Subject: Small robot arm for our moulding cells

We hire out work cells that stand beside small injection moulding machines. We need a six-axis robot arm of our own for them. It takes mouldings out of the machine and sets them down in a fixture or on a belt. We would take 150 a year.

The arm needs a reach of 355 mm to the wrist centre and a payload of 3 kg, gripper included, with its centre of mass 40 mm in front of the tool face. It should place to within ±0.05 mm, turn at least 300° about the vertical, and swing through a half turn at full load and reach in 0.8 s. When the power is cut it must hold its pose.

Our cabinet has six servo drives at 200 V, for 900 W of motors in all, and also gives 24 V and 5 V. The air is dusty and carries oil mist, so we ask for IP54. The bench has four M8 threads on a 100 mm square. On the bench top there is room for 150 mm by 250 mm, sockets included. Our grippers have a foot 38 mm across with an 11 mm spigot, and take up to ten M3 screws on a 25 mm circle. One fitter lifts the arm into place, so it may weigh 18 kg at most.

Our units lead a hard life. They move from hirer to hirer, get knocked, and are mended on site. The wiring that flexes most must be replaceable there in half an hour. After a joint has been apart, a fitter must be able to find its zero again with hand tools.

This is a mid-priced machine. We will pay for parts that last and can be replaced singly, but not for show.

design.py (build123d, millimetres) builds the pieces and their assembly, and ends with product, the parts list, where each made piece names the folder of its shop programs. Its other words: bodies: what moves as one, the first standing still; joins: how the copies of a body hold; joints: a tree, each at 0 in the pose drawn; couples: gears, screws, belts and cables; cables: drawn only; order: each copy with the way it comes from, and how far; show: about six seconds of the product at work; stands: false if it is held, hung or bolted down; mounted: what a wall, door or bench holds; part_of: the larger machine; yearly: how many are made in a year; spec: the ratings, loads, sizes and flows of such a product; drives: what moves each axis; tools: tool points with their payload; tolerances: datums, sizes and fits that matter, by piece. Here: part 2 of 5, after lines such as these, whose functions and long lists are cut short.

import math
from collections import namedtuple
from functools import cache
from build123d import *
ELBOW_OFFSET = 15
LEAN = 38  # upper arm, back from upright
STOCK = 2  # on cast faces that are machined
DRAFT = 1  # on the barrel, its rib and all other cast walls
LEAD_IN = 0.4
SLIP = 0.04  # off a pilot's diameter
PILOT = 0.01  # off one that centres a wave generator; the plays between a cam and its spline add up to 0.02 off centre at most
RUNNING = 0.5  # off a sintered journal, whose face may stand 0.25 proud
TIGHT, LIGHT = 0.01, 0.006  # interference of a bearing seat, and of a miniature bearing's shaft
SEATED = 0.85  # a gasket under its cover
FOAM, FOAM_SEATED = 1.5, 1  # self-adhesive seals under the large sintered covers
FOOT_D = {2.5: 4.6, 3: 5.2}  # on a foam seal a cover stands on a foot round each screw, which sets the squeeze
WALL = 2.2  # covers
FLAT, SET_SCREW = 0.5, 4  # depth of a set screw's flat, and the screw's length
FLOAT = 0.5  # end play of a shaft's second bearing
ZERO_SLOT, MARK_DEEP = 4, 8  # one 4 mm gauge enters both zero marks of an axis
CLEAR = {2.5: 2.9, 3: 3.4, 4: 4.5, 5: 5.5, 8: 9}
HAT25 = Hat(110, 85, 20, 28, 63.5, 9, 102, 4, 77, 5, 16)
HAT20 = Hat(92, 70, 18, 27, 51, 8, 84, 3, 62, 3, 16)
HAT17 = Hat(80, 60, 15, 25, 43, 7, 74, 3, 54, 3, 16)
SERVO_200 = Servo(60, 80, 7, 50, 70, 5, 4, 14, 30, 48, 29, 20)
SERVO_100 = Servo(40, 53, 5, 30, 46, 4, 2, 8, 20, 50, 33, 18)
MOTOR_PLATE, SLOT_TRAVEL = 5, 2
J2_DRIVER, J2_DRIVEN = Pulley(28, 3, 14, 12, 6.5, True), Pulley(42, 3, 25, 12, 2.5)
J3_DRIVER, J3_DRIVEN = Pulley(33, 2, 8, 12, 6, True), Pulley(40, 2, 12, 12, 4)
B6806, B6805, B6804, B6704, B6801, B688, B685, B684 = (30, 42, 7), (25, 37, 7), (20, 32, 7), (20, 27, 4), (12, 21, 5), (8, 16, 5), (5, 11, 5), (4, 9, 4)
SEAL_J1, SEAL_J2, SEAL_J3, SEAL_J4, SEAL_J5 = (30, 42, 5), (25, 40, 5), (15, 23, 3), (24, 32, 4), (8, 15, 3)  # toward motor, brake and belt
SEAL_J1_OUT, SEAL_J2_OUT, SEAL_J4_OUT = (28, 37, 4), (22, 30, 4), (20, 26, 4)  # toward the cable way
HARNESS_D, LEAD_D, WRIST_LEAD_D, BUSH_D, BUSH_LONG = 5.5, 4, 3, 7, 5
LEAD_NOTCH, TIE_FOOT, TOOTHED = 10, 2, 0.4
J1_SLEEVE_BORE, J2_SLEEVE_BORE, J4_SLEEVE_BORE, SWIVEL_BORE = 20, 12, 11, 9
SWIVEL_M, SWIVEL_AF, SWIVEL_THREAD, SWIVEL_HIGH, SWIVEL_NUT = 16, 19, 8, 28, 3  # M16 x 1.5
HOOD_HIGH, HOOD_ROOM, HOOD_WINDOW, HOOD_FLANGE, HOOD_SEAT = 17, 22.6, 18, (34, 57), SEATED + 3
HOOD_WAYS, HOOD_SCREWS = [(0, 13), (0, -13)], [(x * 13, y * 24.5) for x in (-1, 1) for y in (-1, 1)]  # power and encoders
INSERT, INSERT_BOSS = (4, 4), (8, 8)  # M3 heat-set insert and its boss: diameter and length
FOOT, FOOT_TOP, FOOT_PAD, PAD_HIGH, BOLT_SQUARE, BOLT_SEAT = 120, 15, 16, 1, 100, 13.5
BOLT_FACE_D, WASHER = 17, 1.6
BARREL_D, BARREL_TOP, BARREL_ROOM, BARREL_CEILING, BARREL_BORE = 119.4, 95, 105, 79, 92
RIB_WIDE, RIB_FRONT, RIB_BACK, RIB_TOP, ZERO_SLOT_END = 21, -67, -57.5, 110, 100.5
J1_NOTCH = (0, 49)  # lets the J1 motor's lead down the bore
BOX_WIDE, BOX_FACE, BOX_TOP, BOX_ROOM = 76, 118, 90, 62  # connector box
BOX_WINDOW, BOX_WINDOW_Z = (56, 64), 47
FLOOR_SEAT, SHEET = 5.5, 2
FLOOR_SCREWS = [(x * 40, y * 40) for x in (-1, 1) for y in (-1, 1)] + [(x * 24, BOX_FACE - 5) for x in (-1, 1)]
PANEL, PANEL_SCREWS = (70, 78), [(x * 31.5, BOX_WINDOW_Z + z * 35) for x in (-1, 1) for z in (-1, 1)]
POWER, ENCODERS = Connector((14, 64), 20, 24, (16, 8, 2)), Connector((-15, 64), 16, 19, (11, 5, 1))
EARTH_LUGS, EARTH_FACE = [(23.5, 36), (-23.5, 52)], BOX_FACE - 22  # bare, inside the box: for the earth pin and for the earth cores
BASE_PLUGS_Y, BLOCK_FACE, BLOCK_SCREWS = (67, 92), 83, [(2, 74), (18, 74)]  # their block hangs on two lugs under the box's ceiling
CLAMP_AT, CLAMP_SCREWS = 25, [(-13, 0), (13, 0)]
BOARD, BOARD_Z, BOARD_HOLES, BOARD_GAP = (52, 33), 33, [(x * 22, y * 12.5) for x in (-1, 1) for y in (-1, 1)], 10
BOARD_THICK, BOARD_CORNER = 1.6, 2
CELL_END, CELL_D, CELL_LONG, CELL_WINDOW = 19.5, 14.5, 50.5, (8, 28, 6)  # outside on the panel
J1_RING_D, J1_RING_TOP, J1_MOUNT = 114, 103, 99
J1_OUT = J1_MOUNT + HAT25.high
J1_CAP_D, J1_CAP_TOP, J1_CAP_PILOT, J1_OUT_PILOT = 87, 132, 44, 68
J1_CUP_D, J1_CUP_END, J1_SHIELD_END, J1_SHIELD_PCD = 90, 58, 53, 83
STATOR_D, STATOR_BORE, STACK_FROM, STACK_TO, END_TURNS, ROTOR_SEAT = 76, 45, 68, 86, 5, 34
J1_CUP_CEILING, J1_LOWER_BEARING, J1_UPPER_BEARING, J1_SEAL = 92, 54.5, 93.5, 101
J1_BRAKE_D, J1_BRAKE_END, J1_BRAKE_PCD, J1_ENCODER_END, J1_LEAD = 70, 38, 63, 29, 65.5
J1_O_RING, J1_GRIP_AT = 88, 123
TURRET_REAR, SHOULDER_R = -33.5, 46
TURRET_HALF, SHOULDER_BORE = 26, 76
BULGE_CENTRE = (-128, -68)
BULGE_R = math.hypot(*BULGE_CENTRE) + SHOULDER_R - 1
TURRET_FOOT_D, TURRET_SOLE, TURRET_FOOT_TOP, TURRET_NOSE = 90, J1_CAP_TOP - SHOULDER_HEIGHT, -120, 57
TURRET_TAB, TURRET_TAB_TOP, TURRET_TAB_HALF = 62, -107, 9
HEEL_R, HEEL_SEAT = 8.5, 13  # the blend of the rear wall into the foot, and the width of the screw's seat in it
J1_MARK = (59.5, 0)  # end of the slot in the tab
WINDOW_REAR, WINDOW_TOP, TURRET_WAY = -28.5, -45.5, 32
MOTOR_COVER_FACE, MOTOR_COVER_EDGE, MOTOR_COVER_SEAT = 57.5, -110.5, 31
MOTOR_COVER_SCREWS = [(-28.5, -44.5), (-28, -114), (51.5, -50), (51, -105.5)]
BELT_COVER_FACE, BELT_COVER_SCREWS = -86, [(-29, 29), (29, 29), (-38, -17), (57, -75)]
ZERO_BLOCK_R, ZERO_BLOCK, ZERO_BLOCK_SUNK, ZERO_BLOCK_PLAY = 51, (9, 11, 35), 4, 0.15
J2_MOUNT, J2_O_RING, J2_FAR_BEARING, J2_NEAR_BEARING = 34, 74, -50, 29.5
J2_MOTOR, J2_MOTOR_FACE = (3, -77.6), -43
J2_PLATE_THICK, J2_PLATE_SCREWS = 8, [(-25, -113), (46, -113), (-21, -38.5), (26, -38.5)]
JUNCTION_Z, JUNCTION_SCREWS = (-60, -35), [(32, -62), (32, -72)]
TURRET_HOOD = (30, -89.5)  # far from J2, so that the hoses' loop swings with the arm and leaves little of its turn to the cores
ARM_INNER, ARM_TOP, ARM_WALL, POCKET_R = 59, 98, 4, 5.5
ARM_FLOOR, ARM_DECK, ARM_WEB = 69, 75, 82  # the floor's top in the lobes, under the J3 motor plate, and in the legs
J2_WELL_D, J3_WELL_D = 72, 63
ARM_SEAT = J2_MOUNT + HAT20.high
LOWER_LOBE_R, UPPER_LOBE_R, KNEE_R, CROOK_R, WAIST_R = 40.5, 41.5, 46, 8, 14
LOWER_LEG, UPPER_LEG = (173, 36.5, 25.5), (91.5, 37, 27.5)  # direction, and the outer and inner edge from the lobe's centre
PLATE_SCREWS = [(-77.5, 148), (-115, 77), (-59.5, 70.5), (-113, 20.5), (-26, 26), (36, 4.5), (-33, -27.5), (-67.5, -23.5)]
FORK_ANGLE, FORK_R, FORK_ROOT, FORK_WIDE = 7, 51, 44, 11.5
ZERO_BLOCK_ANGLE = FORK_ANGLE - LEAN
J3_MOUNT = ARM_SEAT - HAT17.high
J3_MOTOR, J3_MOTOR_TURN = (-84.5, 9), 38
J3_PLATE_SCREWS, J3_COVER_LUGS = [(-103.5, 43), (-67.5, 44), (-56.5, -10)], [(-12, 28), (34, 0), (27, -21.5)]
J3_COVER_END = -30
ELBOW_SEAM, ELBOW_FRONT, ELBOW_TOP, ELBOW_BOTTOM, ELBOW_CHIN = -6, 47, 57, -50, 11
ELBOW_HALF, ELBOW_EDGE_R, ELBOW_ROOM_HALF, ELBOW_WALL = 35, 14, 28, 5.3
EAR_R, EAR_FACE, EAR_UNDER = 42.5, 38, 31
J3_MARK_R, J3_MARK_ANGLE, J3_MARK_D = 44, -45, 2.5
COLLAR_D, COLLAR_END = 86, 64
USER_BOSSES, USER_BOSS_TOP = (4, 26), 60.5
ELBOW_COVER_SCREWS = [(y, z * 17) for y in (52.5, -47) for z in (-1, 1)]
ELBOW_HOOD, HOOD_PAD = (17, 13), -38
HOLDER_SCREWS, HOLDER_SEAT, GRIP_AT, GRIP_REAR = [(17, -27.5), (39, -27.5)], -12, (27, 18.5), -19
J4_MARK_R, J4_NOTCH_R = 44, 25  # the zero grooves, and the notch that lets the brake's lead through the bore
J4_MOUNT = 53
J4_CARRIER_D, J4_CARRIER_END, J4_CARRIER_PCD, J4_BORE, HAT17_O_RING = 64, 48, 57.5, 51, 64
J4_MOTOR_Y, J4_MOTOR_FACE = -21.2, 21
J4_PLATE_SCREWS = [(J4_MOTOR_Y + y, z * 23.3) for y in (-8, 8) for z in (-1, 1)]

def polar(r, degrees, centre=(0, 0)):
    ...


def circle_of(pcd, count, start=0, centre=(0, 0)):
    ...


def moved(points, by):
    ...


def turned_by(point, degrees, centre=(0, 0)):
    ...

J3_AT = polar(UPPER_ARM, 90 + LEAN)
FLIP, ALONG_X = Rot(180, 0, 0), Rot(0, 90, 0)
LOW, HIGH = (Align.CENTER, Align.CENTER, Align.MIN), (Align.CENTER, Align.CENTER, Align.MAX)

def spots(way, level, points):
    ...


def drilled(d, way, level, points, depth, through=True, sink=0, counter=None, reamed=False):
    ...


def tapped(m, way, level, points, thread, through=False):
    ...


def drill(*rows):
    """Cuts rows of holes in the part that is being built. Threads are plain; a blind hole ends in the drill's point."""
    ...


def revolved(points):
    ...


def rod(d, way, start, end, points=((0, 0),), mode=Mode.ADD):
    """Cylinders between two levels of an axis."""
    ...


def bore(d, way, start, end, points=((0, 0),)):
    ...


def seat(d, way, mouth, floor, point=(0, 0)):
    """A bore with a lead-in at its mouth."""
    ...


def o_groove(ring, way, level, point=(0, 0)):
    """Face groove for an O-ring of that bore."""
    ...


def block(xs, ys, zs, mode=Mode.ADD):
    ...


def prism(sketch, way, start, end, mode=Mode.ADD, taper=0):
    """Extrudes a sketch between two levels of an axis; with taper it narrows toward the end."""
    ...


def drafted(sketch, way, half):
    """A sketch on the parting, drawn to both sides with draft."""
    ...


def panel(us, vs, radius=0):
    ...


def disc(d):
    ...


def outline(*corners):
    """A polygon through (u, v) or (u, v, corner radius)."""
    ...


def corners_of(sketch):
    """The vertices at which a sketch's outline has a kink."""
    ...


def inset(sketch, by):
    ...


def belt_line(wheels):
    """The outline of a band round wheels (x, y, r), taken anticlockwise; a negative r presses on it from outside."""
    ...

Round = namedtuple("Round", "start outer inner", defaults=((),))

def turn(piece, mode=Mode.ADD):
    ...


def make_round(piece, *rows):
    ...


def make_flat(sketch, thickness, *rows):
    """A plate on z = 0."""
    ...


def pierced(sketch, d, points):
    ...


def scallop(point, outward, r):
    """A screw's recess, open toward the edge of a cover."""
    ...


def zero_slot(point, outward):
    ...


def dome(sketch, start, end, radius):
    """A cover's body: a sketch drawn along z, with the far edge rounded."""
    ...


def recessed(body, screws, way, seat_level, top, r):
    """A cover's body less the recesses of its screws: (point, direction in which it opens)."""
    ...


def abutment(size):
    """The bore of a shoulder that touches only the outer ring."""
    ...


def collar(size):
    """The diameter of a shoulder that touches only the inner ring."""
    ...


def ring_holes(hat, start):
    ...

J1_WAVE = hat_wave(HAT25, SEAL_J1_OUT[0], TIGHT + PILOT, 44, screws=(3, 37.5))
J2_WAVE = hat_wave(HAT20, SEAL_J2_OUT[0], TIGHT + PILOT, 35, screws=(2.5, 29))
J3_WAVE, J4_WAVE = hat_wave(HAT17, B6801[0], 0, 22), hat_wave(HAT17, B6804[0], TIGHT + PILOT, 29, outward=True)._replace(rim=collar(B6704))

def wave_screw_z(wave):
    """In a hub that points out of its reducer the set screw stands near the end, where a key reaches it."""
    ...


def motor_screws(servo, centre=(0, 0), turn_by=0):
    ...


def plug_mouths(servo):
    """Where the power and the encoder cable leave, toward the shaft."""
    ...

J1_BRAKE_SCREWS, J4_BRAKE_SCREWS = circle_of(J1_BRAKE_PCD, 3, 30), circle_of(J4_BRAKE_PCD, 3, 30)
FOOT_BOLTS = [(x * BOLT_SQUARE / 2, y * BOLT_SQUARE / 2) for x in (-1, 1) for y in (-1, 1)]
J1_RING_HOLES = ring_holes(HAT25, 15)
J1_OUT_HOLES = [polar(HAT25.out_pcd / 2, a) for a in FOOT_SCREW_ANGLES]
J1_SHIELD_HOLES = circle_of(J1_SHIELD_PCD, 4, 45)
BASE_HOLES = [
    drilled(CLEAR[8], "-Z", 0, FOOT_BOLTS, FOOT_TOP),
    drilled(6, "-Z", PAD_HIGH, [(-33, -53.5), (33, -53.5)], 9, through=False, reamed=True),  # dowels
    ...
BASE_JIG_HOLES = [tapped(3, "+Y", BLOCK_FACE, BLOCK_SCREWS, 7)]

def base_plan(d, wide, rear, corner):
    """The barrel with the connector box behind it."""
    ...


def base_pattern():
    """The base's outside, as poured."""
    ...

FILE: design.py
def base_core():
    with BuildPart() as room:
        prism(base_plan(BARREL_ROOM, BOX_ROOM, BOX_FACE - 8, 8), "Z", -STOCK, BARREL_CEILING, taper=DRAFT)
        fillet(room.faces().sort_by(Axis.Z)[-1].edges(), 4)
        with Locations((0, 0, BARREL_CEILING - 1)):
            Cone(BARREL_BORE / 2 - STOCK, BARREL_BORE / 2 - STOCK - 0.6, BARREL_TOP + 5 - BARREL_CEILING, align=LOW)
        for lug in EARTH_LUGS:
            prism(scallop(lug, 0 if lug[0] > 0 else 180, 4.5), "Y", EARTH_FACE - 12, EARTH_FACE, Mode.SUBTRACT)
        for lug in BLOCK_SCREWS:
            prism(scallop(lug, 90, 4), "Y", BLOCK_FACE - 12, BLOCK_FACE, Mode.SUBTRACT)
    return room.part


@cache
def floor_outline():
    with BuildSketch() as sketch:
        Circle(56)
        add(panel((-36.5, 36.5), (0, BOX_FACE - 0.5)))
        with Locations(*FLOOR_SCREWS[:4]):
            Circle(4.5)
        fillet(corners_of(sketch), 2)
    return sketch.sketch


@cache
def floor_recess():
    with BuildSketch() as sketch:
        Circle(56.5)
        add(panel((-BOX_WIDE / 2 - 0.5, BOX_WIDE / 2 + 0.5), (0, BOX_FACE + 12), 6))
        with Locations(*FLOOR_SCREWS[:4]):
            Circle(5.5)
        fillet(corners_of(sketch), 2)
    return sketch.sketch


def sole_relief():
    """The underside between the four corner pads."""
    inner, outer = FOOT / 2 - FOOT_PAD, BOX_FACE + 12
    with BuildSketch() as sketch:
        Rectangle(2 * inner, 2 * outer)
        Rectangle(2 * outer, 2 * inner)
    return sketch.sketch


def barrel_face():
    """What is faced on top: all but the zero mark's finger."""
    with BuildSketch() as sketch:
        Rectangle(FOOT + 40, FOOT + 40)
        add(panel((-RIB_WIDE / 2, RIB_WIDE / 2), (RIB_FRONT, RIB_BACK)), mode=Mode.SUBTRACT)
    return sketch.sketch


def box_window():
    return panel((-BOX_WINDOW[0] / 2, BOX_WINDOW[0] / 2), (BOX_WINDOW_Z - BOX_WINDOW[1] / 2, BOX_WINDOW_Z + BOX_WINDOW[1] / 2), 6)


@cache
def make_base():
    with BuildPart() as base:
        add(base_pattern())
        add(base_core(), mode=Mode.SUBTRACT)
        block((-FOOT, FOOT), (-FOOT, BOX_FACE + 5), (-STOCK, 0), Mode.SUBTRACT)
        prism(sole_relief(), "Z", 0, PAD_HIGH, Mode.SUBTRACT)
        prism(floor_recess(), "Z", 0, FLOOR_SEAT, Mode.SUBTRACT)
        prism(barrel_face(), "Z", BARREL_TOP, RIB_TOP + 1, Mode.SUBTRACT)
        seat(BARREL_BORE, "+Z", BARREL_TOP, BARREL_CEILING - 1)
        prism(scallop(J1_NOTCH, -90, LEAD_NOTCH / 2), "Z", BARREL_CEILING - 4, BARREL_TOP, Mode.SUBTRACT)
        bore(BOLT_FACE_D, "Z", BOLT_SEAT, FOOT_TOP + 1, FOOT_BOLTS)
        block((-FOOT, FOOT), (BOX_FACE, BOX_FACE + 5), (0, RIB_TOP), Mode.SUBTRACT)
        prism(box_window(), "Y", BOX_FACE, BOX_FACE - 14, Mode.SUBTRACT)
        prism(zero_slot((0, ZERO_SLOT_END), 90), "Y", RIB_FRONT, RIB_BACK + 1, Mode.SUBTRACT)
        drill(*BASE_HOLES, *BASE_JIG_HOLES)
    return base.part


def floor_plate_sketch():
    return pierced(floor_outline(), CLEAR[3], FLOOR_SCREWS + [(x, CLAMP_AT + y) for x, y in CLAMP_SCREWS])


def floor_gasket_sketch():
    with BuildSketch() as sketch:
        add(floor_plate_sketch())
        add(base_plan(BARREL_ROOM, BOX_ROOM, BOX_FACE - 8, 8), mode=Mode.SUBTRACT)
    return sketch.sketch


def panel_blank():
    return pierced(panel((-PANEL[0] / 2, PANEL[0] / 2), (BOX_WINDOW_Z - PANEL[1] / 2, BOX_WINDOW_Z + PANEL[1] / 2), 3), CLEAR[3], PANEL_SCREWS)


BOARD_POSTS = [(x, BOARD_Z + y) for x, y in BOARD_HOLES]


def connector_panel_sketch():
    with BuildSketch() as sketch:
        add(pierced(panel_blank(), 4.2, BOARD_POSTS))
        for kind in (POWER, ENCODERS):
            with Locations(kind.at):
                Circle(kind.thread / 2 + 0.2, mode=Mode.SUBTRACT)
        add(panel(CELL_WINDOW[:2], (BOARD_Z - CELL_WINDOW[2], BOARD_Z + CELL_WINDOW[2]), 2), mode=Mode.SUBTRACT)
    return sketch.sketch


def panel_gasket_sketch():
    with BuildSketch() as sketch:
        add(panel_blank())
        add(box_window(), mode=Mode.SUBTRACT)
    return sketch.sketch


def board_sketch():
    return pierced(panel((-BOARD[0] / 2, BOARD[0] / 2), (-BOARD[1] / 2, BOARD[1] / 2), BOARD_CORNER), 3.2, BOARD_HOLES)


def make_encoder_board():
    return make_flat(board_sketch(), BOARD_THICK)


CELL_COVER_SEAT = SEATED + 3


@cache
def make_cell_cover():
    """A hood over the backup cell and its plug; the connector panel's outer face is z = 0."""
    r, half = CELL_D / 2 + 0.3, CELL_LONG - CELL_END + 0.3
    with BuildPart() as cover:
        prism(scallop((0, CELL_D / 2), -90, r + 2), "X", -half - 2, half + 2)
        prism(panel((-half - 3, half + 3), (-BOARD[1] / 2, BOARD[1] / 2), 4), "Z", 0, CELL_COVER_SEAT)
        prism(scallop((0, CELL_D / 2), -90, r), "X", -half, half, Mode.SUBTRACT)
        block((CELL_END + 0.3, CELL_END + 2), (-5, 5), (CELL_D - 4, CELL_D + 0.5))  # stops the cell short of its wires' room
        rod(2, "X", -10, 10, [(side * (CELL_D / 2 + 0.6), 4.2) for side in (1, -1)])  # the cell snaps in behind these beads
        block((-40, 40), (-20, 20), (-30, SEATED), Mode.SUBTRACT)
        bore(CLEAR[3], "Z", 0, CELL_COVER_SEAT, BOARD_HOLES)
    return cover.part


J1_HOUSING_TOP = J1_SEAL + SEAL_J1[2]
J1_HOUSING = Round(J1_CUP_END, [(J1_CUP_D, BARREL_TOP - 6), (BARREL_BORE - SLIP, BARREL_TOP), (J1_RING_D, J1_RING_TOP), (50, J1_HOUSING_TOP)],
                   [(STATOR_D, STACK_TO), (STATOR_D - 4, J1_CUP_CEILING), (abutment(B6806), J1_HOUSING_TOP)])
J1_HOUSING_HUB = J1_HOUSING.outer[-1][0]
J1_HOUSING_HOLES = [
    drilled(CLEAR[HAT25.ring_m], "+Z", J1_MOUNT, J1_RING_HOLES, J1_MOUNT - BARREL_TOP),
    tapped(3, "-Z", J1_CUP_END, J1_SHIELD_HOLES, 6.5),
    drilled(BUSH_D, "+Y", J1_CUP_D / 2, [(0, J1_LEAD)], 8),
]


@cache
def make_j1_housing():
    """The J1 motor's housing; its flange is the bright ring on the barrel."""
    with BuildPart() as housing:
        turn(J1_HOUSING)
        hub, rim = J1_HOUSING_HUB / 2, HAT25.d / 2
        add(revolved([(hub, J1_MOUNT), (rim, J1_MOUNT), (rim, J1_RING_TOP - LEAD_IN), (rim + LEAD_IN, J1_RING_TOP), (hub, J1_RING_TOP)]), mode=Mode.SUBTRACT)
        seat(B6806[1] - TIGHT, "+Z", J1_HOUSING_TOP, J1_UPPER_BEARING)  # for bearing and seal, bored from the reducer's side
        o_groove(J1_O_RING, "+Z", J1_MOUNT)
        drill(*J1_HOUSING_HOLES)
    return housing.part


J1_SHIELD_TOP = J1_LOWER_BEARING + B6806[2]
# The end shield's spigot is a light press fit that only centres it; its four screws hold it
J1_SHIELD = Round(J1_SHIELD_END, [(J1_CUP_D, J1_CUP_END), (STATOR_D + TIGHT, J1_SHIELD_TOP)], [(abutment(B6806), J1_LOWER_BEARING - FLOAT), (B6806[1] - TIGHT, J1_SHIELD_TOP)])
J1_SHIELD_ROWS = [drilled(CLEAR[3], "-Z", J1_SHIELD_END, J1_SHIELD_HOLES, J1_CUP_END - J1_SHIELD_END), tapped(3, "-Z", J1_SHIELD_END, J1_BRAKE_SCREWS, J1_SHIELD_TOP - J1_SHIELD_END, through=True)]


def make_j1_shield():
    return make_round(J1_SHIELD, *J1_SHIELD_ROWS)


J1_CAP_SEAL = J1_OUT - 2
J1_CAP = Round(J1_CAP_SEAL, [(J1_OUT_PILOT - SLIP, J1_OUT), (J1_CAP_D, J1_CAP_TOP), (J1_CAP_PILOT - SLIP, J1_CAP_TOP + 2)],
               [(SEAL_J1_OUT[1], J1_CAP_SEAL + SEAL_J1_OUT[2]), (32, J1_CAP_SEAL + 5), (23.5, J1_CAP_TOP), (36.5, J1_CAP_TOP + 2)])
J1_CAP_HOLES = [drilled(CLEAR[HAT25.out_m], "+Z", J1_CAP_TOP, J1_OUT_HOLES, J1_CAP_TOP - J1_OUT)]
TURRET_PILOT_DEPTH = 2.5


def make_j1_cap():
    return make_round(J1_CAP, *J1_CAP_HOLES)


# Input shafts, the middle of each set screw's flat, and the length that is hardened for lip seals
Shaft = namedtuple("Shaft", "shape flats hard", defaults=((),))
FLAT_LONG = 6
J1_SHAFT_TOP = J1_CAP_SEAL + 4.3
J1_SHAFT = Shaft(Round(J1_ENCODER_END + 1, [(B6806[0] + TIGHT, J1_SHIELD_TOP), (ROTOR_SEAT, STACK_TO + 1), (37, J1_CUP_CEILING - 2), (collar(B6806), J1_UPPER_BEARING),
                                            (B6806[0] + TIGHT, J1_MOUNT + J1_WAVE.hub_end), (J1_WAVE.bore + TIGHT, J1_SHAFT_TOP)], [(25, J1_SHAFT_TOP)]),
                 [J1_MOUNT + wave_screw_z(J1_WAVE)], (J1_SEAL - 1, J1_SHAFT_TOP + 1))


def radius_at(piece, z):
    return next(d for d, end in piece.outer if z <= end) / 2


def make_shaft(shaft):
    with BuildPart() as part:
        turn(shaft.shape)
        for z in shaft.flats:
            r = radius_at(shaft.shape, z)
            block((r - FLAT, r + 1), (-r, r), (z - FLAT_LONG / 2, z + FLAT_LONG / 2), Mode.SUBTRACT)
    return part.part


SLEEVE_FLANGE = 2


def make_sleeve(outside, inside, start, flange_at, flange, screws=(), thick=SLEEVE_FLANGE):
    """A cable sleeve with flared mouths, which keeps the harness off a hollow shaft."""
    r, top = inside / 2, flange_at + thick
    with BuildPart() as sleeve:
        add(revolved([(r + 0.4, start), (outside / 2, start), (outside / 2, flange_at), (flange / 2, flange_at), (flange / 2, top), (r + 2, top), (r + 0.5, top - 1.5), (r, top - 3.5), (r, start + 1)]))
        if screws:
            bore(CLEAR[3], "Z", flange_at, top, screws)
    return sleeve.part


def make_j1_sleeve():
    return make_sleeve(23, J1_SLEEVE_BORE, J1_ENCODER_END - 1, J1_CAP_TOP, 36)


# ---------------------------------------------------------------- turret and J2

J2_RING_HOLES = ring_holes(HAT20, 15)
ZERO_BLOCK_AT, ZERO_BLOCK_SEAT = polar(ZERO_BLOCK_R, ZERO_BLOCK_ANGLE), TURRET_HALF - ZERO_BLOCK_SUNK
TURRET_HOLES = [
    tapped(HAT20.ring_m, "+Z", TURRET_HALF, J2_RING_HOLES, 10),
    tapped(3, "+Z", TURRET_HALF, MOTOR_COVER_SCREWS, 7),
    tapped(2.5, "+Z", ZERO_BLOCK_SEAT, [ZERO_BLOCK_AT], 7),
    tapped(4, "-Z", -TURRET_HALF, J2_PLATE_SCREWS, 11),
    tapped(3, "-Z", -TURRET_HALF, BELT_COVER_SCREWS, 7),
    drilled(CLEAR[HAT25.out_m], "-Y", TURRET_SOLE, J1_OUT_HOLES, TURRET_FOOT_TOP - TURRET_SOLE),
]


def bulge(by=0):
    """All that lies behind the turret's curved front."""
    with BuildSketch() as sketch:
        with Locations(BULGE_CENTRE):
            Circle(BULGE_R - by)
    return sketch.sketch


@cache
def turret_outline(bottom):
    heading = math.degrees(math.atan2(-BULGE_CENTRE[1], -BULGE_CENTRE[0]))
    with BuildSketch() as sketch:
        add(outline((TURRET_REAR, bottom), (80, bottom), polar(80, heading - 12), (0, 0), (TURRET_REAR, 0)))
        add(bulge(), mode=Mode.INTERSECT)
        Circle(SHOULDER_R)
        fillet([v for v in corners_of(sketch) if v.Y > bottom + 1], 8)
    return sketch.sketch


@cache
def turret_window():
    """The J2 motor's tunnel with the cable way in front of it; the corners are left for screws."""
    with BuildSketch() as sketch:
        add(outline((WINDOW_REAR, -56), (WINDOW_REAR, -101), (-17, -111), (-17, TURRET_FOOT_TOP + STOCK + 0.3), (38.5, TURRET_FOOT_TOP + STOCK + 0.3), (41, -108), (51.5, -96), (51.5, -60), (41, WINDOW_TOP), (-17, WINDOW_TOP)))
        fillet(sketch.vertices(), 4)
    return sketch.sketch


@cache
def turret_casting():
    half, sole, top, heel = TURRET_HALF + STOCK, TURRET_SOLE - STOCK - 0.5, TURRET_FOOT_TOP + STOCK + 0.7, TURRET_FOOT_TOP + HEEL_R + 1
    with BuildPart() as casting:
        rod(TURRET_FOOT_D, "Y", sole - 1, heel + 1)
        add(drafted(outline((-60, sole), (60, sole), (60, top), (TURRET_REAR + 3, top), (TURRET_REAR + 3, heel), (TURRET_REAR - 1, heel), (TURRET_REAR - HEEL_R, top), (-60, top)),
                    "Z", 50), mode=Mode.INTERSECT)
        add(drafted(turret_outline(TURRET_FOOT_TOP - 1), "Z", half))
        add(drafted(panel((0, TURRET_NOSE), (sole, TURRET_TAB_TOP - 1), 2), "Z", half))
        add(drafted(outline((50, sole), (TURRET_TAB, sole), (TURRET_TAB, TURRET_TAB_TOP), (50, TURRET_TAB_TOP + 10)), "Z", TURRET_TAB_HALF))
        for side in (half, -half):
            prism(turret_window(), "Z", side, 0, Mode.SUBTRACT, DRAFT)
            prism(turret_window(), "Z", side, 2 * side, Mode.SUBTRACT, -DRAFT)
            with Locations(*spots("-Z" if side > 0 else "+Z", side, [(0, 0)])):
                Cone(SHOULDER_BORE / 2 - STOCK, SHOULDER_BORE / 2 - STOCK - 0.8, half, align=LOW, mode=Mode.SUBTRACT)
    return casting.part


def turret_face():
    """What is faced on both sides: all above the foot."""
    return panel((-70, 85), (TURRET_FOOT_TOP, 70))


def turret_channel():
    """The tunnel's milled floor, on which the cables lie."""
    return panel((-16, 37.5), (TURRET_FOOT_TOP + 0.5, -104), 5.2)


def turret_heel():
    """What is milled away behind the rear wall."""
    return panel((TURRET_REAR - 2.2 * HEEL_R, TURRET_REAR - 0.1), (TURRET_FOOT_TOP, TURRET_FOOT_TOP + 2.2 * HEEL_R), HEEL_R)


def heel_seat():
    return panel((TURRET_FOOT_TOP, TURRET_FOOT_TOP + HEEL_R + 4), (-HEEL_SEAT / 2, HEEL_SEAT / 2), 2.2)


def turret_notch():
    """The step in the front edge, above the zero block."""
    with BuildSketch() as sketch:
        with Locations(Location((53, -15), 19)):
            RectangleRounded(12, 11, 2.2)
    return sketch.sketch


def zero_block_pocket():
    """Its two long walls set the zero block's angle."""
    with BuildSketch() as sketch:
        with Locations(Location(ZERO_BLOCK_AT, ZERO_BLOCK_ANGLE)):
            RectangleRounded(ZERO_BLOCK[0] + 4.4, ZERO_BLOCK[1], 2.2)
    return sketch.sketch


@cache
def make_turret():
    with BuildPart() as turret:
        add(turret_casting())
        for side in (1, -1):
            prism(turret_face(), "Z", side * TURRET_HALF, side * TURRET_FOOT_D, Mode.SUBTRACT)
        prism(turret_heel(), "Z", -TURRET_HALF, TURRET_HALF, Mode.SUBTRACT)
        prism(heel_seat(), "X", -TURRET_FOOT_D / 2, TURRET_REAR - 0.1, Mode.SUBTRACT)
        block((-60, 70), (TURRET_SOLE - 5, TURRET_SOLE), (-60, 60), Mode.SUBTRACT)
        prism(turret_channel(), "Z", -TURRET_HALF, TURRET_HALF, Mode.SUBTRACT)
        seat(SHOULDER_BORE, "+Z", TURRET_HALF, TURRET_HALF - 5)
        prism(turret_notch(), "Z", TURRET_HALF - 2, TURRET_HALF, Mode.SUBTRACT)
        prism(zero_block_pocket(), "Z", ZERO_BLOCK_SEAT, TURRET_HALF, Mode.SUBTRACT)
        prism(zero_slot(J1_MARK, 0), "Y", TURRET_SOLE, TURRET_SOLE + MARK_DEEP, Mode.SUBTRACT)
        seat(J1_CAP_PILOT, "-Y", TURRET_SOLE, TURRET_SOLE + TURRET_PILOT_DEPTH)
        bore(TURRET_WAY, "Y", TURRET_SOLE, TURRET_FOOT_TOP + 3)
        drill(*TURRET_HOLES)
    return turret.part


ZERO_BLOCK_FLOOR, ZERO_BLOCK_COUNTERBORE = 24, 4.8
ZERO_BLOCK_HOLES = [drilled(CLEAR[2.5], "-Z", 0, [(0, 0)], ZERO_BLOCK_FLOOR)]


def zero_block_sketch():
    half = (ZERO_BLOCK[1] - ZERO_BLOCK_PLAY) / 2
    return panel((-ZERO_BLOCK[0] / 2, ZERO_BLOCK[0] / 2), (-half, half), 0.5)


def make_zero_block():
    """The turret's fork, with which the upper arm's fork lines up at zero."""
    with BuildPart() as fork:
        prism(zero_block_sketch(), "Z", 0, ZERO_BLOCK[2])
        prism(zero_slot((-ZERO_BLOCK[0], 0), 0), "Z", ZERO_BLOCK_FLOOR, ZERO_BLOCK[2], Mode.SUBTRACT)
        bore(ZERO_BLOCK_COUNTERBORE, "Z", ZERO_BLOCK_FLOOR, ZERO_BLOCK[2])
        drill(*ZERO_BLOCK_HOLES)
    return fork.part


J2_SEAL = J2_NEAR_BEARING + B6805[2] + 0.5
J2_CARRIER_TOP = J2_SEAL + SEAL_J2[2]
J2_CARRIER_D = 45
J2_CARRIER = Round(J2_FAR_BEARING - 2, [(J2_CARRIER_D, TURRET_HALF - 4), (SHOULDER_BORE - SLIP, TURRET_HALF), (HAT20.d, J2_MOUNT), (HAT20.out - PILOT, J2_MOUNT + 1.5), (J2_CARRIER_D, J2_CARRIER_TOP)],
                   [(abutment(B6805), J2_FAR_BEARING), (B6805[1] - TIGHT, J2_SEAL), (SEAL_J2[1], J2_CARRIER_TOP)])
J2_CARRIER_HOLES = [drilled(CLEAR[HAT20.ring_m], "+Z", J2_MOUNT, J2_RING_HOLES, J2_MOUNT - TURRET_HALF)]
SADDLE_SCREW, SADDLE_SEAT = (0, -37), J2_CARRIER_D / 2 + 4  # the J2 sleeve's two screws
J2_CARRIER_JIG_HOLES = [tapped(3, way, side * J2_CARRIER_D / 2, [SADDLE_SCREW], (J2_CARRIER_D - B6805[1]) / 2 + 0.5, through=True) for way, side in (("+X", 1), ("-X", -1))]
J2_PULLEY_AT = J2_FAR_BEARING - J2_DRIVEN.nose
J2_SHAFT_TOP = ARM_SEAT + SEAL_J2_OUT[2] - 0.5
J2_SHAFT = Shaft(Round(J2_PULLEY_AT - J2_DRIVEN.wide - 0.5, [(B6805[0] + TIGHT, J2_FAR_BEARING + B6805[2]), (collar(B6805), J2_NEAR_BEARING),
                                                             (B6805[0] + TIGHT, J2_MOUNT + J2_WAVE.hub_end), (J2_WAVE.bore + TIGHT, J2_SHAFT_TOP)], [(18.5, J2_SHAFT_TOP)]),
                 [J2_PULLEY_AT - J2_DRIVEN.wide / 2, J2_MOUNT + wave_screw_z(J2_WAVE)], (J2_SEAL - 1, J2_SHAFT_TOP + 1))
J2_SLEEVE_END = J2_SHAFT.shape.start - 1 - SLEEVE_FLANGE
J2_BUSH, J2_BUSH_FLANGE = (16, 18, 4), (24, 1)  # bore, outside and length; the flange's diameter and thickness
J2_GUIDE_SCREWS, J2_GUIDE_GRIP = circle_of(39, 2, 90), ARM_FLOOR + 3.5


def make_j2_carrier():
    with BuildPart() as carrier:
        turn(J2_CARRIER)
        o_groove(J2_O_RING, "+Z", J2_MOUNT)
        drill(*J2_CARRIER_HOLES, *J2_CARRIER_JIG_HOLES)
    return carrier.part


def make_j2_sleeve():
    """Stands on the J2 carrier with a saddle that reaches round the pulley; its other end runs in a bush in the upper arm."""
    end, top, saddle_top = J2_SLEEVE_END, ARM_FLOOR + J2_BUSH_FLANGE[1], SADDLE_SCREW[1] + 4
    with BuildPart() as sleeve:
        turn(Round(end, [(J2_CARRIER_D + 6, saddle_top)], [(J2_SLEEVE_BORE, end + SLEEVE_FLANGE), (J2_CARRIER_D, saddle_top)]))
        block((-30, 30), (-30, -6), (end + SLEEVE_FLANGE, saddle_top), Mode.SUBTRACT)  # lets the belt out
        turn(Round(end, [(J2_BUSH[0] - RUNNING, top)], [(J2_SLEEVE_BORE, top)]))
        for side in (1, -1):
            rod(7, "X", side * (J2_CARRIER_D / 2 + 1), side * SADDLE_SEAT, [SADDLE_SCREW])
            bore(CLEAR[3], "X", side * (J2_CARRIER_D / 2 - 1), side * SADDLE_SEAT, [SADDLE_SCREW])
    return sleeve.part


def make_j2_bush():
    (inside, outside, long), (flange, thick) = J2_BUSH, J2_BUSH_FLANGE
    return make_round(Round(thick - long, [(outside + 2 * TIGHT, 0), (flange, thick)], [(inside, thick)]))


def make_j2_lead_guide():
    """Keeps the bush in, and holds the grip in which J3's leads turn with the upper arm."""
    under, top = ARM_FLOOR + J2_BUSH_FLANGE[1] + FLOAT, J2_GUIDE_GRIP + BUSH_LONG
    with BuildPart() as guide:
        prism(belt_line([(*J2_GUIDE_SCREWS[0], 4), (0, 0, 14.5), (*J2_GUIDE_SCREWS[1], 4), (0, 0, 14.5)]), "Z", ARM_FLOOR, J2_GUIDE_GRIP)
        rod(J2_SLEEVE_BORE + 5, "Z", ARM_FLOOR, top)
        bore(J2_BUSH_FLANGE[0] + 1, "Z", ARM_FLOOR, under)
        bore(J2_SLEEVE_BORE - 2, "Z", under, top)
        seat(J2_SLEEVE_BORE, "+Z", top, J2_GUIDE_GRIP)
        bore(CLEAR[3], "Z", ARM_FLOOR, top, J2_GUIDE_SCREWS)
    return guide.part


# A motor plate: its laser-cut blank, its motor, where and how that sits, its slots, and further holes
Plate = namedtuple("Plate", "blank servo centre turn slots extra", defaults=((),))

def slots(m, points, heading):
    """Slots in which a plate slides to tension its belt."""
    with BuildSketch() as sketch:
        with Locations(*points):
            SlotCenterToCenter(SLOT_TRAVEL, CLEAR[m], rotation=heading)
    return sketch.sketch


def plate_holes(plate):
    return [tapped(plate.servo.m, "+Z", MOTOR_PLATE, motor_screws(plate.servo, plate.centre, plate.turn), MOTOR_PLATE, through=True), *plate.extra]


def make_motor_plate(plate):
    with BuildPart() as part:
        prism(plate.blank(), "Z", 0, MOTOR_PLATE)
        bore(plate.servo.pilot, "Z", 0, MOTOR_PLATE, [plate.centre])
        prism(slots(*plate.slots), "Z", 0, MOTOR_PLATE, Mode.SUBTRACT)
        drill(*plate_holes(plate))
    return part.part


J2_PLATE_FACE = J2_MOTOR_FACE - J2_PLATE_THICK
J2_PLATE_HOLES = [
    tapped(SERVO_200.m, "-Z", J2_PLATE_FACE, motor_screws(SERVO_200, J2_MOTOR), J2_PLATE_THICK, through=True),
    tapped(3, "-Z", J2_PLATE_FACE, JUNCTION_SCREWS, J2_PLATE_THICK, through=True),
]


def j2_plate_outline():
    return outline((-29.8, -115.5, 1), (51.5, -115.5, 1), (51.5, -106, 3), (36, -98, 6), (36, -32.5, 6), (-29.8, -32.5, 6))


def j2_plate_feet():
    """A bar above the motor and two feet below it."""
    with BuildSketch() as sketch:
        add(panel((-40, 40), (-45, -30)))
        add(panel((-40, -20), (-125, -108.2), 1))
        add(panel((40.5, 60), (-125, -107), 1))
        add(j2_plate_outline(), mode=Mode.INTERSECT)
    return sketch.sketch


def j2_plate_slots():
    return slots(4, J2_PLATE_SCREWS, 90)


def make_j2_motor_plate():
    """Stands on the turret on its own feet, which also carry the motor's heat into the casting."""
    with BuildPart() as plate:
        prism(j2_plate_outline(), "Z", J2_PLATE_FACE, J2_MOTOR_FACE)
        prism(j2_plate_feet(), "Z", J2_MOTOR_FACE, -TURRET_HALF)
        seat(SERVO_200.pilot, "+Z", J2_MOTOR_FACE, J2_PLATE_FACE, J2_MOTOR)
        prism(j2_plate_slots(), "Z", J2_PLATE_FACE, -TURRET_HALF, Mode.SUBTRACT)
        drill(*J2_PLATE_HOLES)
    return plate.part


COVER_FOOT = TURRET_FOOT_TOP + FOAM_SEATED


def motor_cover_body(t, start):
    """The J2 motor cover's outside (t = 0) or its room."""
    face, rear = MOTOR_COVER_FACE - t, TURRET_REAR + t
    with BuildPart() as body:
        prism(outline((rear, 0), (rear, face, 12 - t), (43 - t / 2, face, 12 - t), (70 - t * 1.4, 24), (70 - t * 1.4, 0)), "Y", MOTOR_COVER_EDGE + t, -25)
        fillet([e for e in body.faces().sort_by(Axis.Y)[0].edges() if e.center().Z > 13], max(2.5 - t, 0.5))
        rod(TURRET_FOOT_D - 0.4 - 2 * min(t, 1.6), "Y", COVER_FOOT - t, MOTOR_COVER_EDGE + 4)
        block((-60, -22.5 + t), (TURRET_FOOT_TOP - 5, MOTOR_COVER_EDGE + t), (0, 70), Mode.SUBTRACT)
        block((-60, rear), (-130, 0), (0, 70), Mode.SUBTRACT)
        if not t:
            block((rear, 62), (COVER_FOOT, MOTOR_COVER_EDGE + 4), (0, MOTOR_COVER_SEAT))
        prism(outline((-40, -130), (70, -130), (70, -41 - t), (47 - t, -41 - t), (37.5 - t, -31.8 - t), (-40, -39.5 - t)), "Z", start, 70, Mode.INTERSECT)
        prism(bulge(0.5 + t), "Z", 0, 70, Mode.INTERSECT)
    return body.part


@cache
def make_motor_cover():
    rim = TURRET_HALF + FOAM_SEATED
    screws = list(zip(MOTOR_COVER_SCREWS, (110, 180, 90, -30)))
    sunk = screws[:1] + screws[2:]
    with BuildPart() as room:
        add(recessed(motor_cover_body(WALL, rim - 1), sunk, "Z", 0, 70, 5.4))
        bore(HAT20.d + 2 * FOAM_SEATED + 3.2, "Z", 40, 70)
    with BuildPart() as cover:
        add(recessed(motor_cover_body(0, rim), sunk, "Z", MOTOR_COVER_SEAT, 70, 3.6))
        add(room.part, mode=Mode.SUBTRACT)
        bore(HAT20.d + 2 * FOAM_SEATED, "Z", 0, 70)
        rod(FOOT_D[3], "Z", TURRET_HALF, rim, MOTOR_COVER_SCREWS)
        bore(CLEAR[3], "Z", 0, MOTOR_COVER_SEAT, MOTOR_COVER_SCREWS)
    return cover.part


BELT_COVER_SEAT, BELT_COVER_RECESSES = -MOTOR_COVER_SEAT, list(zip(BELT_COVER_SCREWS, (135, 45, 200, 0)))


def hood_slot(d, centre=(0, 0)):
    """The outline round a hood's two ways."""
    return belt_line([(*way, d / 2) for way in moved(HOOD_WAYS, centre)])


def hood_flange(centre=(0, 0), grow=0):
    return panel(*[(middle - size / 2 - grow, middle + size / 2 + grow) for middle, size in zip(centre, HOOD_FLANGE)], 4 + grow)


@cache
def make_hose_hood():
    # Carries two swivels, and comes off with hoses, cores and plugs as one spare; the face that it is screwed to is z = 0
    with BuildPart() as hood:
        prism(hood_flange(), "Z", SEATED, HOOD_SEAT)
        add(dome(hood_slot(HOOD_ROOM + 2 * WALL), SEATED, HOOD_HIGH, 2))
        prism(hood_slot(HOOD_ROOM), "Z", 0, HOOD_HIGH - WALL - SWIVEL_NUT, Mode.SUBTRACT)
        with BuildSketch(Plane.XY.offset(HOOD_HIGH - WALL)):
            with Locations(*HOOD_WAYS):
                RegularPolygon(SWIVEL_AF / 2 + 0.2, 6, major_radius=False)  # holds the lock nut
        extrude(amount=-SWIVEL_NUT, mode=Mode.SUBTRACT)
        bore(SWIVEL_M + 0.4, "Z", 0, HOOD_HIGH, HOOD_WAYS)
        bore(CLEAR[3], "Z", 0, HOOD_SEAT, HOOD_SCREWS)
    return hood.part


@cache
def make_belt_cover():
    # Far side of the turret
    rim, screws = -TURRET_HALF - FOAM_SEATED, BELT_COVER_RECESSES

    def body(t, start):
        with BuildPart() as part:
            add(dome(inset(turret_outline(TURRET_FOOT_TOP - 30), 0.5 + t).faces()[0], start, BELT_COVER_FACE + t, 7.4 - t))
            block((-60, 80), (-170, COVER_FOOT + t), (0, -100), Mode.SUBTRACT)
        return part.part

    with BuildPart() as cover:
        add(recessed(body(0, rim), screws, "Z", BELT_COVER_SEAT, -100, 3.4))
        add(recessed(body(WALL, rim + 1), screws, "Z", 0, -100, 5.2), mode=Mode.SUBTRACT)
        prism(disc(TURRET_FOOT_D - 3.6) & panel((-20.5, 20.5), (-60, 0)), "Y", COVER_FOOT, COVER_FOOT + WALL, Mode.SUBTRACT)  # clears the foot's screws
        rod(FOOT_D[3], "Z", -TURRET_HALF, rim, BELT_COVER_SCREWS)
        bore(CLEAR[3], "Z", 0, BELT_COVER_SEAT, BELT_COVER_SCREWS)
        rod(INSERT_BOSS[0], "Z", BELT_COVER_FACE, BELT_COVER_FACE + INSERT_BOSS[1], moved(HOOD_SCREWS, TURRET_HOOD))
        bore(INSERT[0] - 0.05, "Z", BELT_COVER_FACE, BELT_COVER_FACE + INSERT[1] + 2, moved(HOOD_SCREWS, TURRET_HOOD))
        prism(hood_slot(HOOD_WINDOW, TURRET_HOOD), "Z", BELT_COVER_FACE, BELT_COVER_FACE + WALL, Mode.SUBTRACT)
    return cover.part


def foot_seal_sketch():
    """Lies on the turret's foot under either cover."""
    with BuildSketch() as sketch:
        Circle(TURRET_FOOT_D / 2)
        add(panel((-50, 50), (TURRET_HALF, 50)), mode=Mode.INTERSECT)
        with Locations(*J1_OUT_HOLES):
            Circle(4.6, mode=Mode.SUBTRACT)
    return sketch.sketch


# ---------------------------------------------------------------- upper arm and J3

J2_OUT_TURN, J3_OUT_TURN = 15, 16
J2_OUT_HOLES = circle_of(HAT20.out_pcd, HAT20.out_n, J2_OUT_TURN)
J3_OUT_HOLES = circle_of(HAT17.out_pcd, HAT17.out_n, J3_OUT_TURN, J3_AT)
J3_COVER_SCREWS = [turned_by(p, J3_MOTOR_TURN, J3_MOTOR) for p in J3_COVER_LUGS]
J3_HEADING = math.degrees(math.atan2(J3_AT[1] - J3_MOTOR[1], J3_AT[0] - J3_MOTOR[0]))
J3_HUB_D, J3_BEARING_TOP, J3_END_BEARING = 30, ARM_WEB - 2, J3_MOUNT - B684[2]
J3_NOTCH_ANGLE = LEAN + J3_MARK_ANGLE
J3_NOTCH = polar(UPPER_LOBE_R - 1.5, J3_NOTCH_ANGLE, J3_AT)  # over the elbow's mark at J3's zero
ARM_HOLES = [
    tapped(3, "+Z", ARM_TOP, PLATE_SCREWS, 6.5),
    drilled(CLEAR[3], "-Z", ARM_SEAT, J2_OUT_HOLES + J3_OUT_HOLES, ARM_FLOOR - ARM_SEAT),
    tapped(4, "+Z", ARM_DECK, J3_PLATE_SCREWS, 6.2),
    tapped(3, "+Z", ARM_FLOOR, J2_GUIDE_SCREWS, 5.3),
    tapped(3, "-Z", ARM_INNER, J3_COVER_SCREWS, 6),
]


def leg_corner(side):
    """Where the two legs' outer (1) or inner (2) edges meet."""
    sign = 1 if side == 1 else -1
    a, b = polar(sign * LOWER_LEG[side], LOWER_LEG[0] + 90), polar(sign * UPPER_LEG[side], UPPER_LEG[0] + 90, J3_AT)
    (ux, uy), (vx, vy) = polar(1, LOWER_LEG[0]), polar(1, UPPER_LEG[0])
    run = ((b[0] - a[0]) * vy - (b[1] - a[1]) * vx) / (ux * vy - uy * vx)
    return a, polar(run, LOWER_LEG[0], a), b


@cache
def arm_shape():
    """The L: two legs between two lobes."""
    (a, knee, b), (c, crook, d) = leg_corner(1), leg_corner(2)
    with BuildSketch() as sketch:
        add(outline(a, (*knee, KNEE_R), b, d, (*crook, CROOK_R), c))
        Circle(LOWER_LOBE_R)
        with Locations(J3_AT):
            Circle(UPPER_LOBE_R)
        fillet(corners_of(sketch), WAIST_R)
    return sketch.sketch


@cache
def arm_outline():
    with BuildSketch() as sketch:
        add(arm_shape())
        with Locations(PLATE_SCREWS[0]):
            Circle(3.8)
        fillet(corners_of(sketch), 5.5)
    return sketch.sketch


@cache
def arm_with_fork():
    with BuildSketch() as sketch:
        add(arm_outline())
        with Locations(Location((0, 0), FORK_ANGLE)):
            add(panel((30, FORK_R), (-FORK_WIDE / 2, FORK_WIDE / 2)))
        fillet([v for v in corners_of(sketch) if Vector(v).length < FORK_R - 3], 2.2)
    return sketch.sketch


def fork_slot():
    return zero_slot(polar(FORK_ROOT, FORK_ANGLE), FORK_ANGLE)


def arm_pocket(well=None):
    """What the cutter reaches between the walls and their screw bosses; a well in it leaves a ledge."""
    ledge = 0.4 if well else 0
    with BuildSketch() as sketch:
        add(inset(arm_shape(), ARM_WALL + ledge))
        if well:
            add(well, mode=Mode.INTERSECT)
        with Locations(*PLATE_SCREWS[1:]):
            Circle(3.5 + ledge, mode=Mode.SUBTRACT)
        offset(amount=-POCKET_R)
        offset(amount=POCKET_R)
    return sketch.sketch


# The legs' floor is left thick, because J1's torque twists them; only the screw circles and the motor plate lie in wells
def j2_well():
    return arm_pocket(disc(J2_WELL_D))


def j3_well():
    return pierced(Pos(*J3_AT) * disc(J3_WELL_D), J3_HUB_D, [J3_AT])


def knee_well():
    with BuildSketch() as sketch:
        add(inset(j3_plate_hull(), -SLOT_TRAVEL / 2 - 0.5))
        add(inset(j3_window(POCKET_R), -0.3))
    return arm_pocket(sketch.sketch)


J3_FLANGE_FLOOR = ARM_DECK - SERVO_100.flange - 2.6


def j3_window(corner=10):
    """Lets the J3 motor and its plugs slide in the arm's floor; its flange and screws need tighter corners."""
    half = SERVO_100.frame / 2 + 1.5
    with BuildSketch() as sketch:
        with Locations(Location(J3_MOTOR, J3_MOTOR_TURN)):
            add(outline((-half, -half, corner), (28.5 - corner, -half, 5.5), (27.5, -12, 5.5), (27.5, 12, 5.5), (28.5 - corner, half, 5.5), (-half, half, corner)))
    return sketch.sketch


@cache
def make_upper_arm():
    with BuildPart() as arm:
        prism(arm_with_fork(), "Z", ARM_INNER, ARM_FLOOR)
        prism(arm_outline(), "Z", ARM_FLOOR, ARM_TOP)
        prism(fork_slot(), "Z", ARM_INNER, ARM_FLOOR, Mode.SUBTRACT)
        prism(zero_slot(J3_NOTCH, J3_NOTCH_ANGLE), "Z", ARM_INNER, ARM_INNER + MARK_DEEP, Mode.SUBTRACT)
        prism(arm_pocket(), "Z", ARM_WEB, ARM_TOP, Mode.SUBTRACT)
        prism(j2_well(), "Z", ARM_FLOOR, ARM_WEB, Mode.SUBTRACT)
        prism(j3_well(), "Z", ARM_FLOOR, ARM_WEB, Mode.SUBTRACT)
        prism(knee_well(), "Z", ARM_DECK, ARM_WEB, Mode.SUBTRACT)
        prism(j3_window(), "Z", ARM_INNER, ARM_DECK, Mode.SUBTRACT)
        prism(j3_window(POCKET_R), "Z", J3_FLANGE_FLOOR, ARM_DECK, Mode.SUBTRACT)
        seat(HAT20.out, "-Z", ARM_INNER, ARM_SEAT)
        seat(SEAL_J2_OUT[1], "-Z", ARM_SEAT, ARM_SEAT + SEAL_J2_OUT[2])
        seat(J2_BUSH[1], "+Z", ARM_FLOOR, ARM_SEAT)
        seat(HAT17.out, "-Z", ARM_INNER, ARM_SEAT, J3_AT)
        seat(SEAL_J3[1], "-Z", ARM_SEAT, ARM_SEAT + SEAL_J3[2], J3_AT)
        seat(B6801[1] - TIGHT, "-Z", ARM_SEAT + SEAL_J3[2], J3_BEARING_TOP, J3_AT)
        bore(abutment(B6801), "Z", ARM_SEAT, ARM_WEB, [J3_AT])
        drill(*ARM_HOLES)
    return arm.part


def side_plate_sketch():
    return pierced(arm_outline(), CLEAR[3], PLATE_SCREWS)


def arm_gasket_sketch():
    with BuildSketch() as sketch:
        add(side_plate_sketch())
        add(arm_pocket(), mode=Mode.SUBTRACT)
    return sketch.sketch


def j3_plate_hull():
    a, b, c = J3_PLATE_SCREWS
    return belt_line([(*turned_by((-13.5, 13.5), J3_MOTOR_TURN, J3_MOTOR), 6), (*turned_by((-15, -15), J3_MOTOR_TURN, J3_MOTOR), 6), (*c, 6), (*turned_by((27, -6), J3_MOTOR_TURN, J3_MOTOR), 5), (*b, 6), (*a, 6)])


def j3_plate_blank():
    with BuildSketch() as sketch:
        add(j3_plate_hull())
        with Locations(PLATE_SCREWS[3]):
            Circle(5.8, mode=Mode.SUBTRACT)
    return sketch.sketch


J3_LEAD_WAYS = [plug_mouths(SERVO_100)[0][:2], (24.5, 3)]  # from the motor's axis; both keep clear of the belt
J3_LEAD_HOLES = [turned_by(p, J3_MOTOR_TURN, J3_MOTOR) for p in J3_LEAD_WAYS]
J3_PLATE = Plate(j3_plate_blank, SERVO_100, J3_MOTOR, J3_MOTOR_TURN, (4, J3_PLATE_SCREWS, J3_HEADING), (drilled(BUSH_D, "+Z", MOTOR_PLATE, J3_LEAD_HOLES, MOTOR_PLATE),))
J3_PULLEY_AT = J3_BEARING_TOP + J3_DRIVEN.nose
# The shaft runs in the arm under its pulley, and in the elbow's ear beyond its cam
J3_SHAFT = Shaft(Round(J3_END_BEARING, [(B684[0] + LIGHT, J3_MOUNT), (collar(B684), J3_MOUNT + 3), (B6801[0] + TIGHT, J3_MOUNT + J3_WAVE.end),
                                        (SEAL_J3[0], J3_BEARING_TOP - B6801[2]), (B6801[0] + TIGHT, J3_PULLEY_AT + J3_DRIVEN.wide)]),
                 [J3_MOUNT + wave_screw_z(J3_WAVE), J3_PULLEY_AT + J3_DRIVEN.wide / 2], (ARM_SEAT - 1, ARM_SEAT + SEAL_J3[2] + 1))
J3_COVER_SEAT = ARM_INNER - FOAM_SEATED - 3


def j3_cover_section():
    return outline((-23.5, -23.5, 12), (20, -23.5, 12), (29.5, -13, 6), (29.5, 13, 6), (20, 23.5, 12), (-23.5, 23.5, 12))


@cache
def make_j3_cover():
    # Covers the J3 motor on the arm's inner side
    rim, section = ARM_INNER - FOAM_SEATED, j3_cover_section()
    with BuildPart() as cover:
        add(dome(section, rim, J3_COVER_END, 4.5))
        with BuildSketch(Plane.XY.offset(J3_COVER_SEAT)):
            for x, y in J3_COVER_LUGS:
                SlotCenterPoint((0.8 * x, 0.8 * y), (x, y), 7.4)
        extrude(amount=rim - J3_COVER_SEAT)
        add(dome(inset(section, 2), rim + 1, J3_COVER_END + 2, 2.5), mode=Mode.SUBTRACT)
        rod(FOOT_D[3], "Z", rim, ARM_INNER, J3_COVER_LUGS)
        bore(CLEAR[3], "Z", J3_COVER_SEAT, ARM_INNER, J3_COVER_LUGS)
    return cover.part


# ---------------------------------------------------------------- elbow and J4

J4_CENTRE = (ELBOW_OFFSET, 0)


def across(points, y=0):
    """Points of a round piece on a forearm or wrist axis, as (y, z) of the link."""
    return [(y + v, -u) for u, v in points]


J3_RING_HOLES = J4_RING_HOLES = ring_holes(HAT17, 0)
J4_CARRIER_SCREWS = circle_of(J4_CARRIER_PCD, 4, 45)
ELBOW_ROOM_FRONT = ELBOW_FRONT - 5
CARRIER_PADS = ELBOW_ROOM_FRONT - 2.5  # keep the carrier's threads blind
LEDGE_FACE, LEDGE_INNER, LEDGE_TOP, LEDGE_END = J4_MOTOR_FACE + MOTOR_PLATE, 19.5, J4_MOTOR_Y + 13, 36
J4_TIP_AT, J4_TIP_FACE_D = (J4_MOTOR_Y, 0), 24  # the wall is faced in front of the motor's shaft
J4_MARK, J4_NOTCH = (ELBOW_OFFSET + J4_MARK_R, 0), (ELBOW_OFFSET + J4_NOTCH_R, 0)
ELBOW_HOLES = [
    tapped(3, "+Z", J3_MOUNT, [p for p in J3_RING_HOLES if p[0] > ELBOW_SEAM], 5.8),
    tapped(3, "+Z", J3_MOUNT, [p for p in J3_RING_HOLES if p[0] < ELBOW_SEAM], J3_MOUNT - EAR_UNDER, through=True),
    drilled(J3_MARK_D, "+Z", EAR_FACE, [polar(J3_MARK_R, J3_MARK_ANGLE)], 4, through=False),  # takes the pin of the J3 zero gauge
    tapped(3, "+X", J4_MOUNT, across(J4_RING_HOLES, ELBOW_OFFSET), 7.8),
    tapped(3, "-Z", HOOD_PAD, moved(HOOD_SCREWS, ELBOW_HOOD), 7),
]
ELBOW_JIG_HOLES = [
    tapped(2.5, "+X", J4_CARRIER_END, across(J4_CARRIER_SCREWS, ELBOW_OFFSET), 4.8),
    tapped(2.5, "-X", ELBOW_SEAM, ELBOW_COVER_SCREWS + HOLDER_SCREWS, 6.8),
    tapped(3, "-X", LEDGE_FACE, J4_PLATE_SCREWS, 6),
    tapped(3, "+Y", USER_BOSS_TOP, [(x, 0) for x in USER_BOSSES], 5),
]


def elbow_room_section():
    return panel((ELBOW_BOTTOM + ELBOW_WALL, ELBOW_TOP - ELBOW_WALL), (-ELBOW_ROOM_HALF, ELBOW_ROOM_HALF), 8.5)


def ear_outline():
    """The pad on the elbow's near side, on which the J3 reducer sits."""
    with BuildSketch() as sketch:
        Circle(EAR_R)
        add(panel((0, ELBOW_FRONT - 1), (-34, 25.5), 2))
        fillet(corners_of(sketch), 3)
    return sketch.sketch


@cache
def elbow_pattern():
    """The elbow's outside, as poured."""
    rear, lean = ELBOW_SEAM - STOCK, ELBOW_HALF * math.tan(math.radians(DRAFT))
    end = COLLAR_END + STOCK
    section = outline((ELBOW_BOTTOM, 0), (ELBOW_BOTTOM + lean, -ELBOW_HALF, ELBOW_EDGE_R), (ELBOW_TOP - lean, -ELBOW_HALF, ELBOW_EDGE_R),
                      (ELBOW_TOP, 0), (ELBOW_TOP - lean, ELBOW_HALF, ELBOW_EDGE_R), (ELBOW_BOTTOM + lean, ELBOW_HALF, ELBOW_EDGE_R))
    side = outline((rear - 0.6, ELBOW_BOTTOM - 9), (ELBOW_FRONT - ELBOW_CHIN - 9, ELBOW_BOTTOM - 9), (ELBOW_FRONT, ELBOW_BOTTOM + ELBOW_CHIN, 8), (ELBOW_FRONT, ELBOW_TOP + 9), (rear - 0.6, ELBOW_TOP + 9))
    with BuildPart() as collar_part:
        with Locations(Pos(0, ELBOW_OFFSET) * ALONG_X):
            add(revolved([(0, ELBOW_ROOM_FRONT), (COLLAR_D / 2 - 3, ELBOW_ROOM_FRONT), (COLLAR_D / 2, ELBOW_FRONT + 1), (COLLAR_D / 2, end + 1), (0, end + 1)]))
        add(drafted(panel((0, end + 0.8), (-60, 80)), "Z", COLLAR_D / 2 + 1), mode=Mode.INTERSECT)
    with BuildPart() as pattern:
        prism(section, "X", rear - 1, ELBOW_FRONT + 1)
        add(drafted(side, "Z", ELBOW_HALF + 1), mode=Mode.INTERSECT)
        add(collar_part.part)
        add(drafted(panel((ELBOW_FRONT - 2, end - 0.3), (ELBOW_OFFSET, ELBOW_TOP + 2.3), 1), "Z", 5))  # J4 zero mark
        add(drafted(panel((ELBOW_FRONT - 2, end - 0.3), (ELBOW_OFFSET - 47, ELBOW_OFFSET), 1), "Z", 7))
        prism(ear_outline(), "Z", EAR_UNDER, EAR_FACE, taper=DRAFT)
        prism(hood_flange(ELBOW_HOOD, 1.5), "Z", 1 - ELBOW_HALF, HOOD_PAD - STOCK, taper=DRAFT)
        for x in USER_BOSSES:
            with Locations(*spots("+Y", ELBOW_TOP - 2, [(x, 0)])):
                Cone(4.2, 3.5, USER_BOSS_TOP - ELBOW_TOP + 2, align=LOW)
    return pattern.part


@cache
def elbow_core():
    """The room inside, with the J4 bore; it leaves the motor ledges and the screw bosses."""
    with BuildPart() as core:
        prism(elbow_room_section(), "X", ELBOW_SEAM - 4, ELBOW_ROOM_FRONT)
        fillet(core.faces().sort_by(Axis.X)[-1].edges(), 3)
        prism(outline((ELBOW_ROOM_FRONT - 15, ELBOW_BOTTOM), (ELBOW_FRONT, ELBOW_BOTTOM), (ELBOW_FRONT, ELBOW_BOTTOM + 20)), "Z", -40, 40, Mode.SUBTRACT)
        for side in (1, -1):
            block((LEDGE_FACE - 1.5, LEDGE_END), (ELBOW_BOTTOM, LEDGE_TOP), (side * LEDGE_INNER, side * ELBOW_HALF), Mode.SUBTRACT)
        bore(8.4, "X", ELBOW_SEAM - 4, ELBOW_SEAM + 11, ELBOW_COVER_SCREWS)
        bore(6.4, "X", ELBOW_SEAM - 4, ELBOW_SEAM + 11, HOLDER_SCREWS)
        bore(J4_TIP_FACE_D - 4, "X", ELBOW_ROOM_FRONT - STOCK, ELBOW_ROOM_FRONT, [J4_TIP_AT])
        bore(8, "X", CARRIER_PADS, ELBOW_ROOM_FRONT, across(J4_CARRIER_SCREWS, ELBOW_OFFSET))
        rod(J4_BORE - 2 * STOCK, "X", ELBOW_ROOM_FRONT - 1, J4_MOUNT + STOCK, [J4_CENTRE])
        rod(HAT17.d - 2 * STOCK, "X", J4_MOUNT + STOCK, COLLAR_END + 4, [J4_CENTRE])
    return core.part


def seam_face():
    """What is faced at the seam: all but the root of the ear."""
    with BuildSketch() as sketch:
        Rectangle(160, 120)
        add(panel((-EAR_R - 0.2, EAR_R + 0.2), (EAR_UNDER - 0.1, EAR_FACE + 1)), mode=Mode.SUBTRACT)
    return sketch.sketch
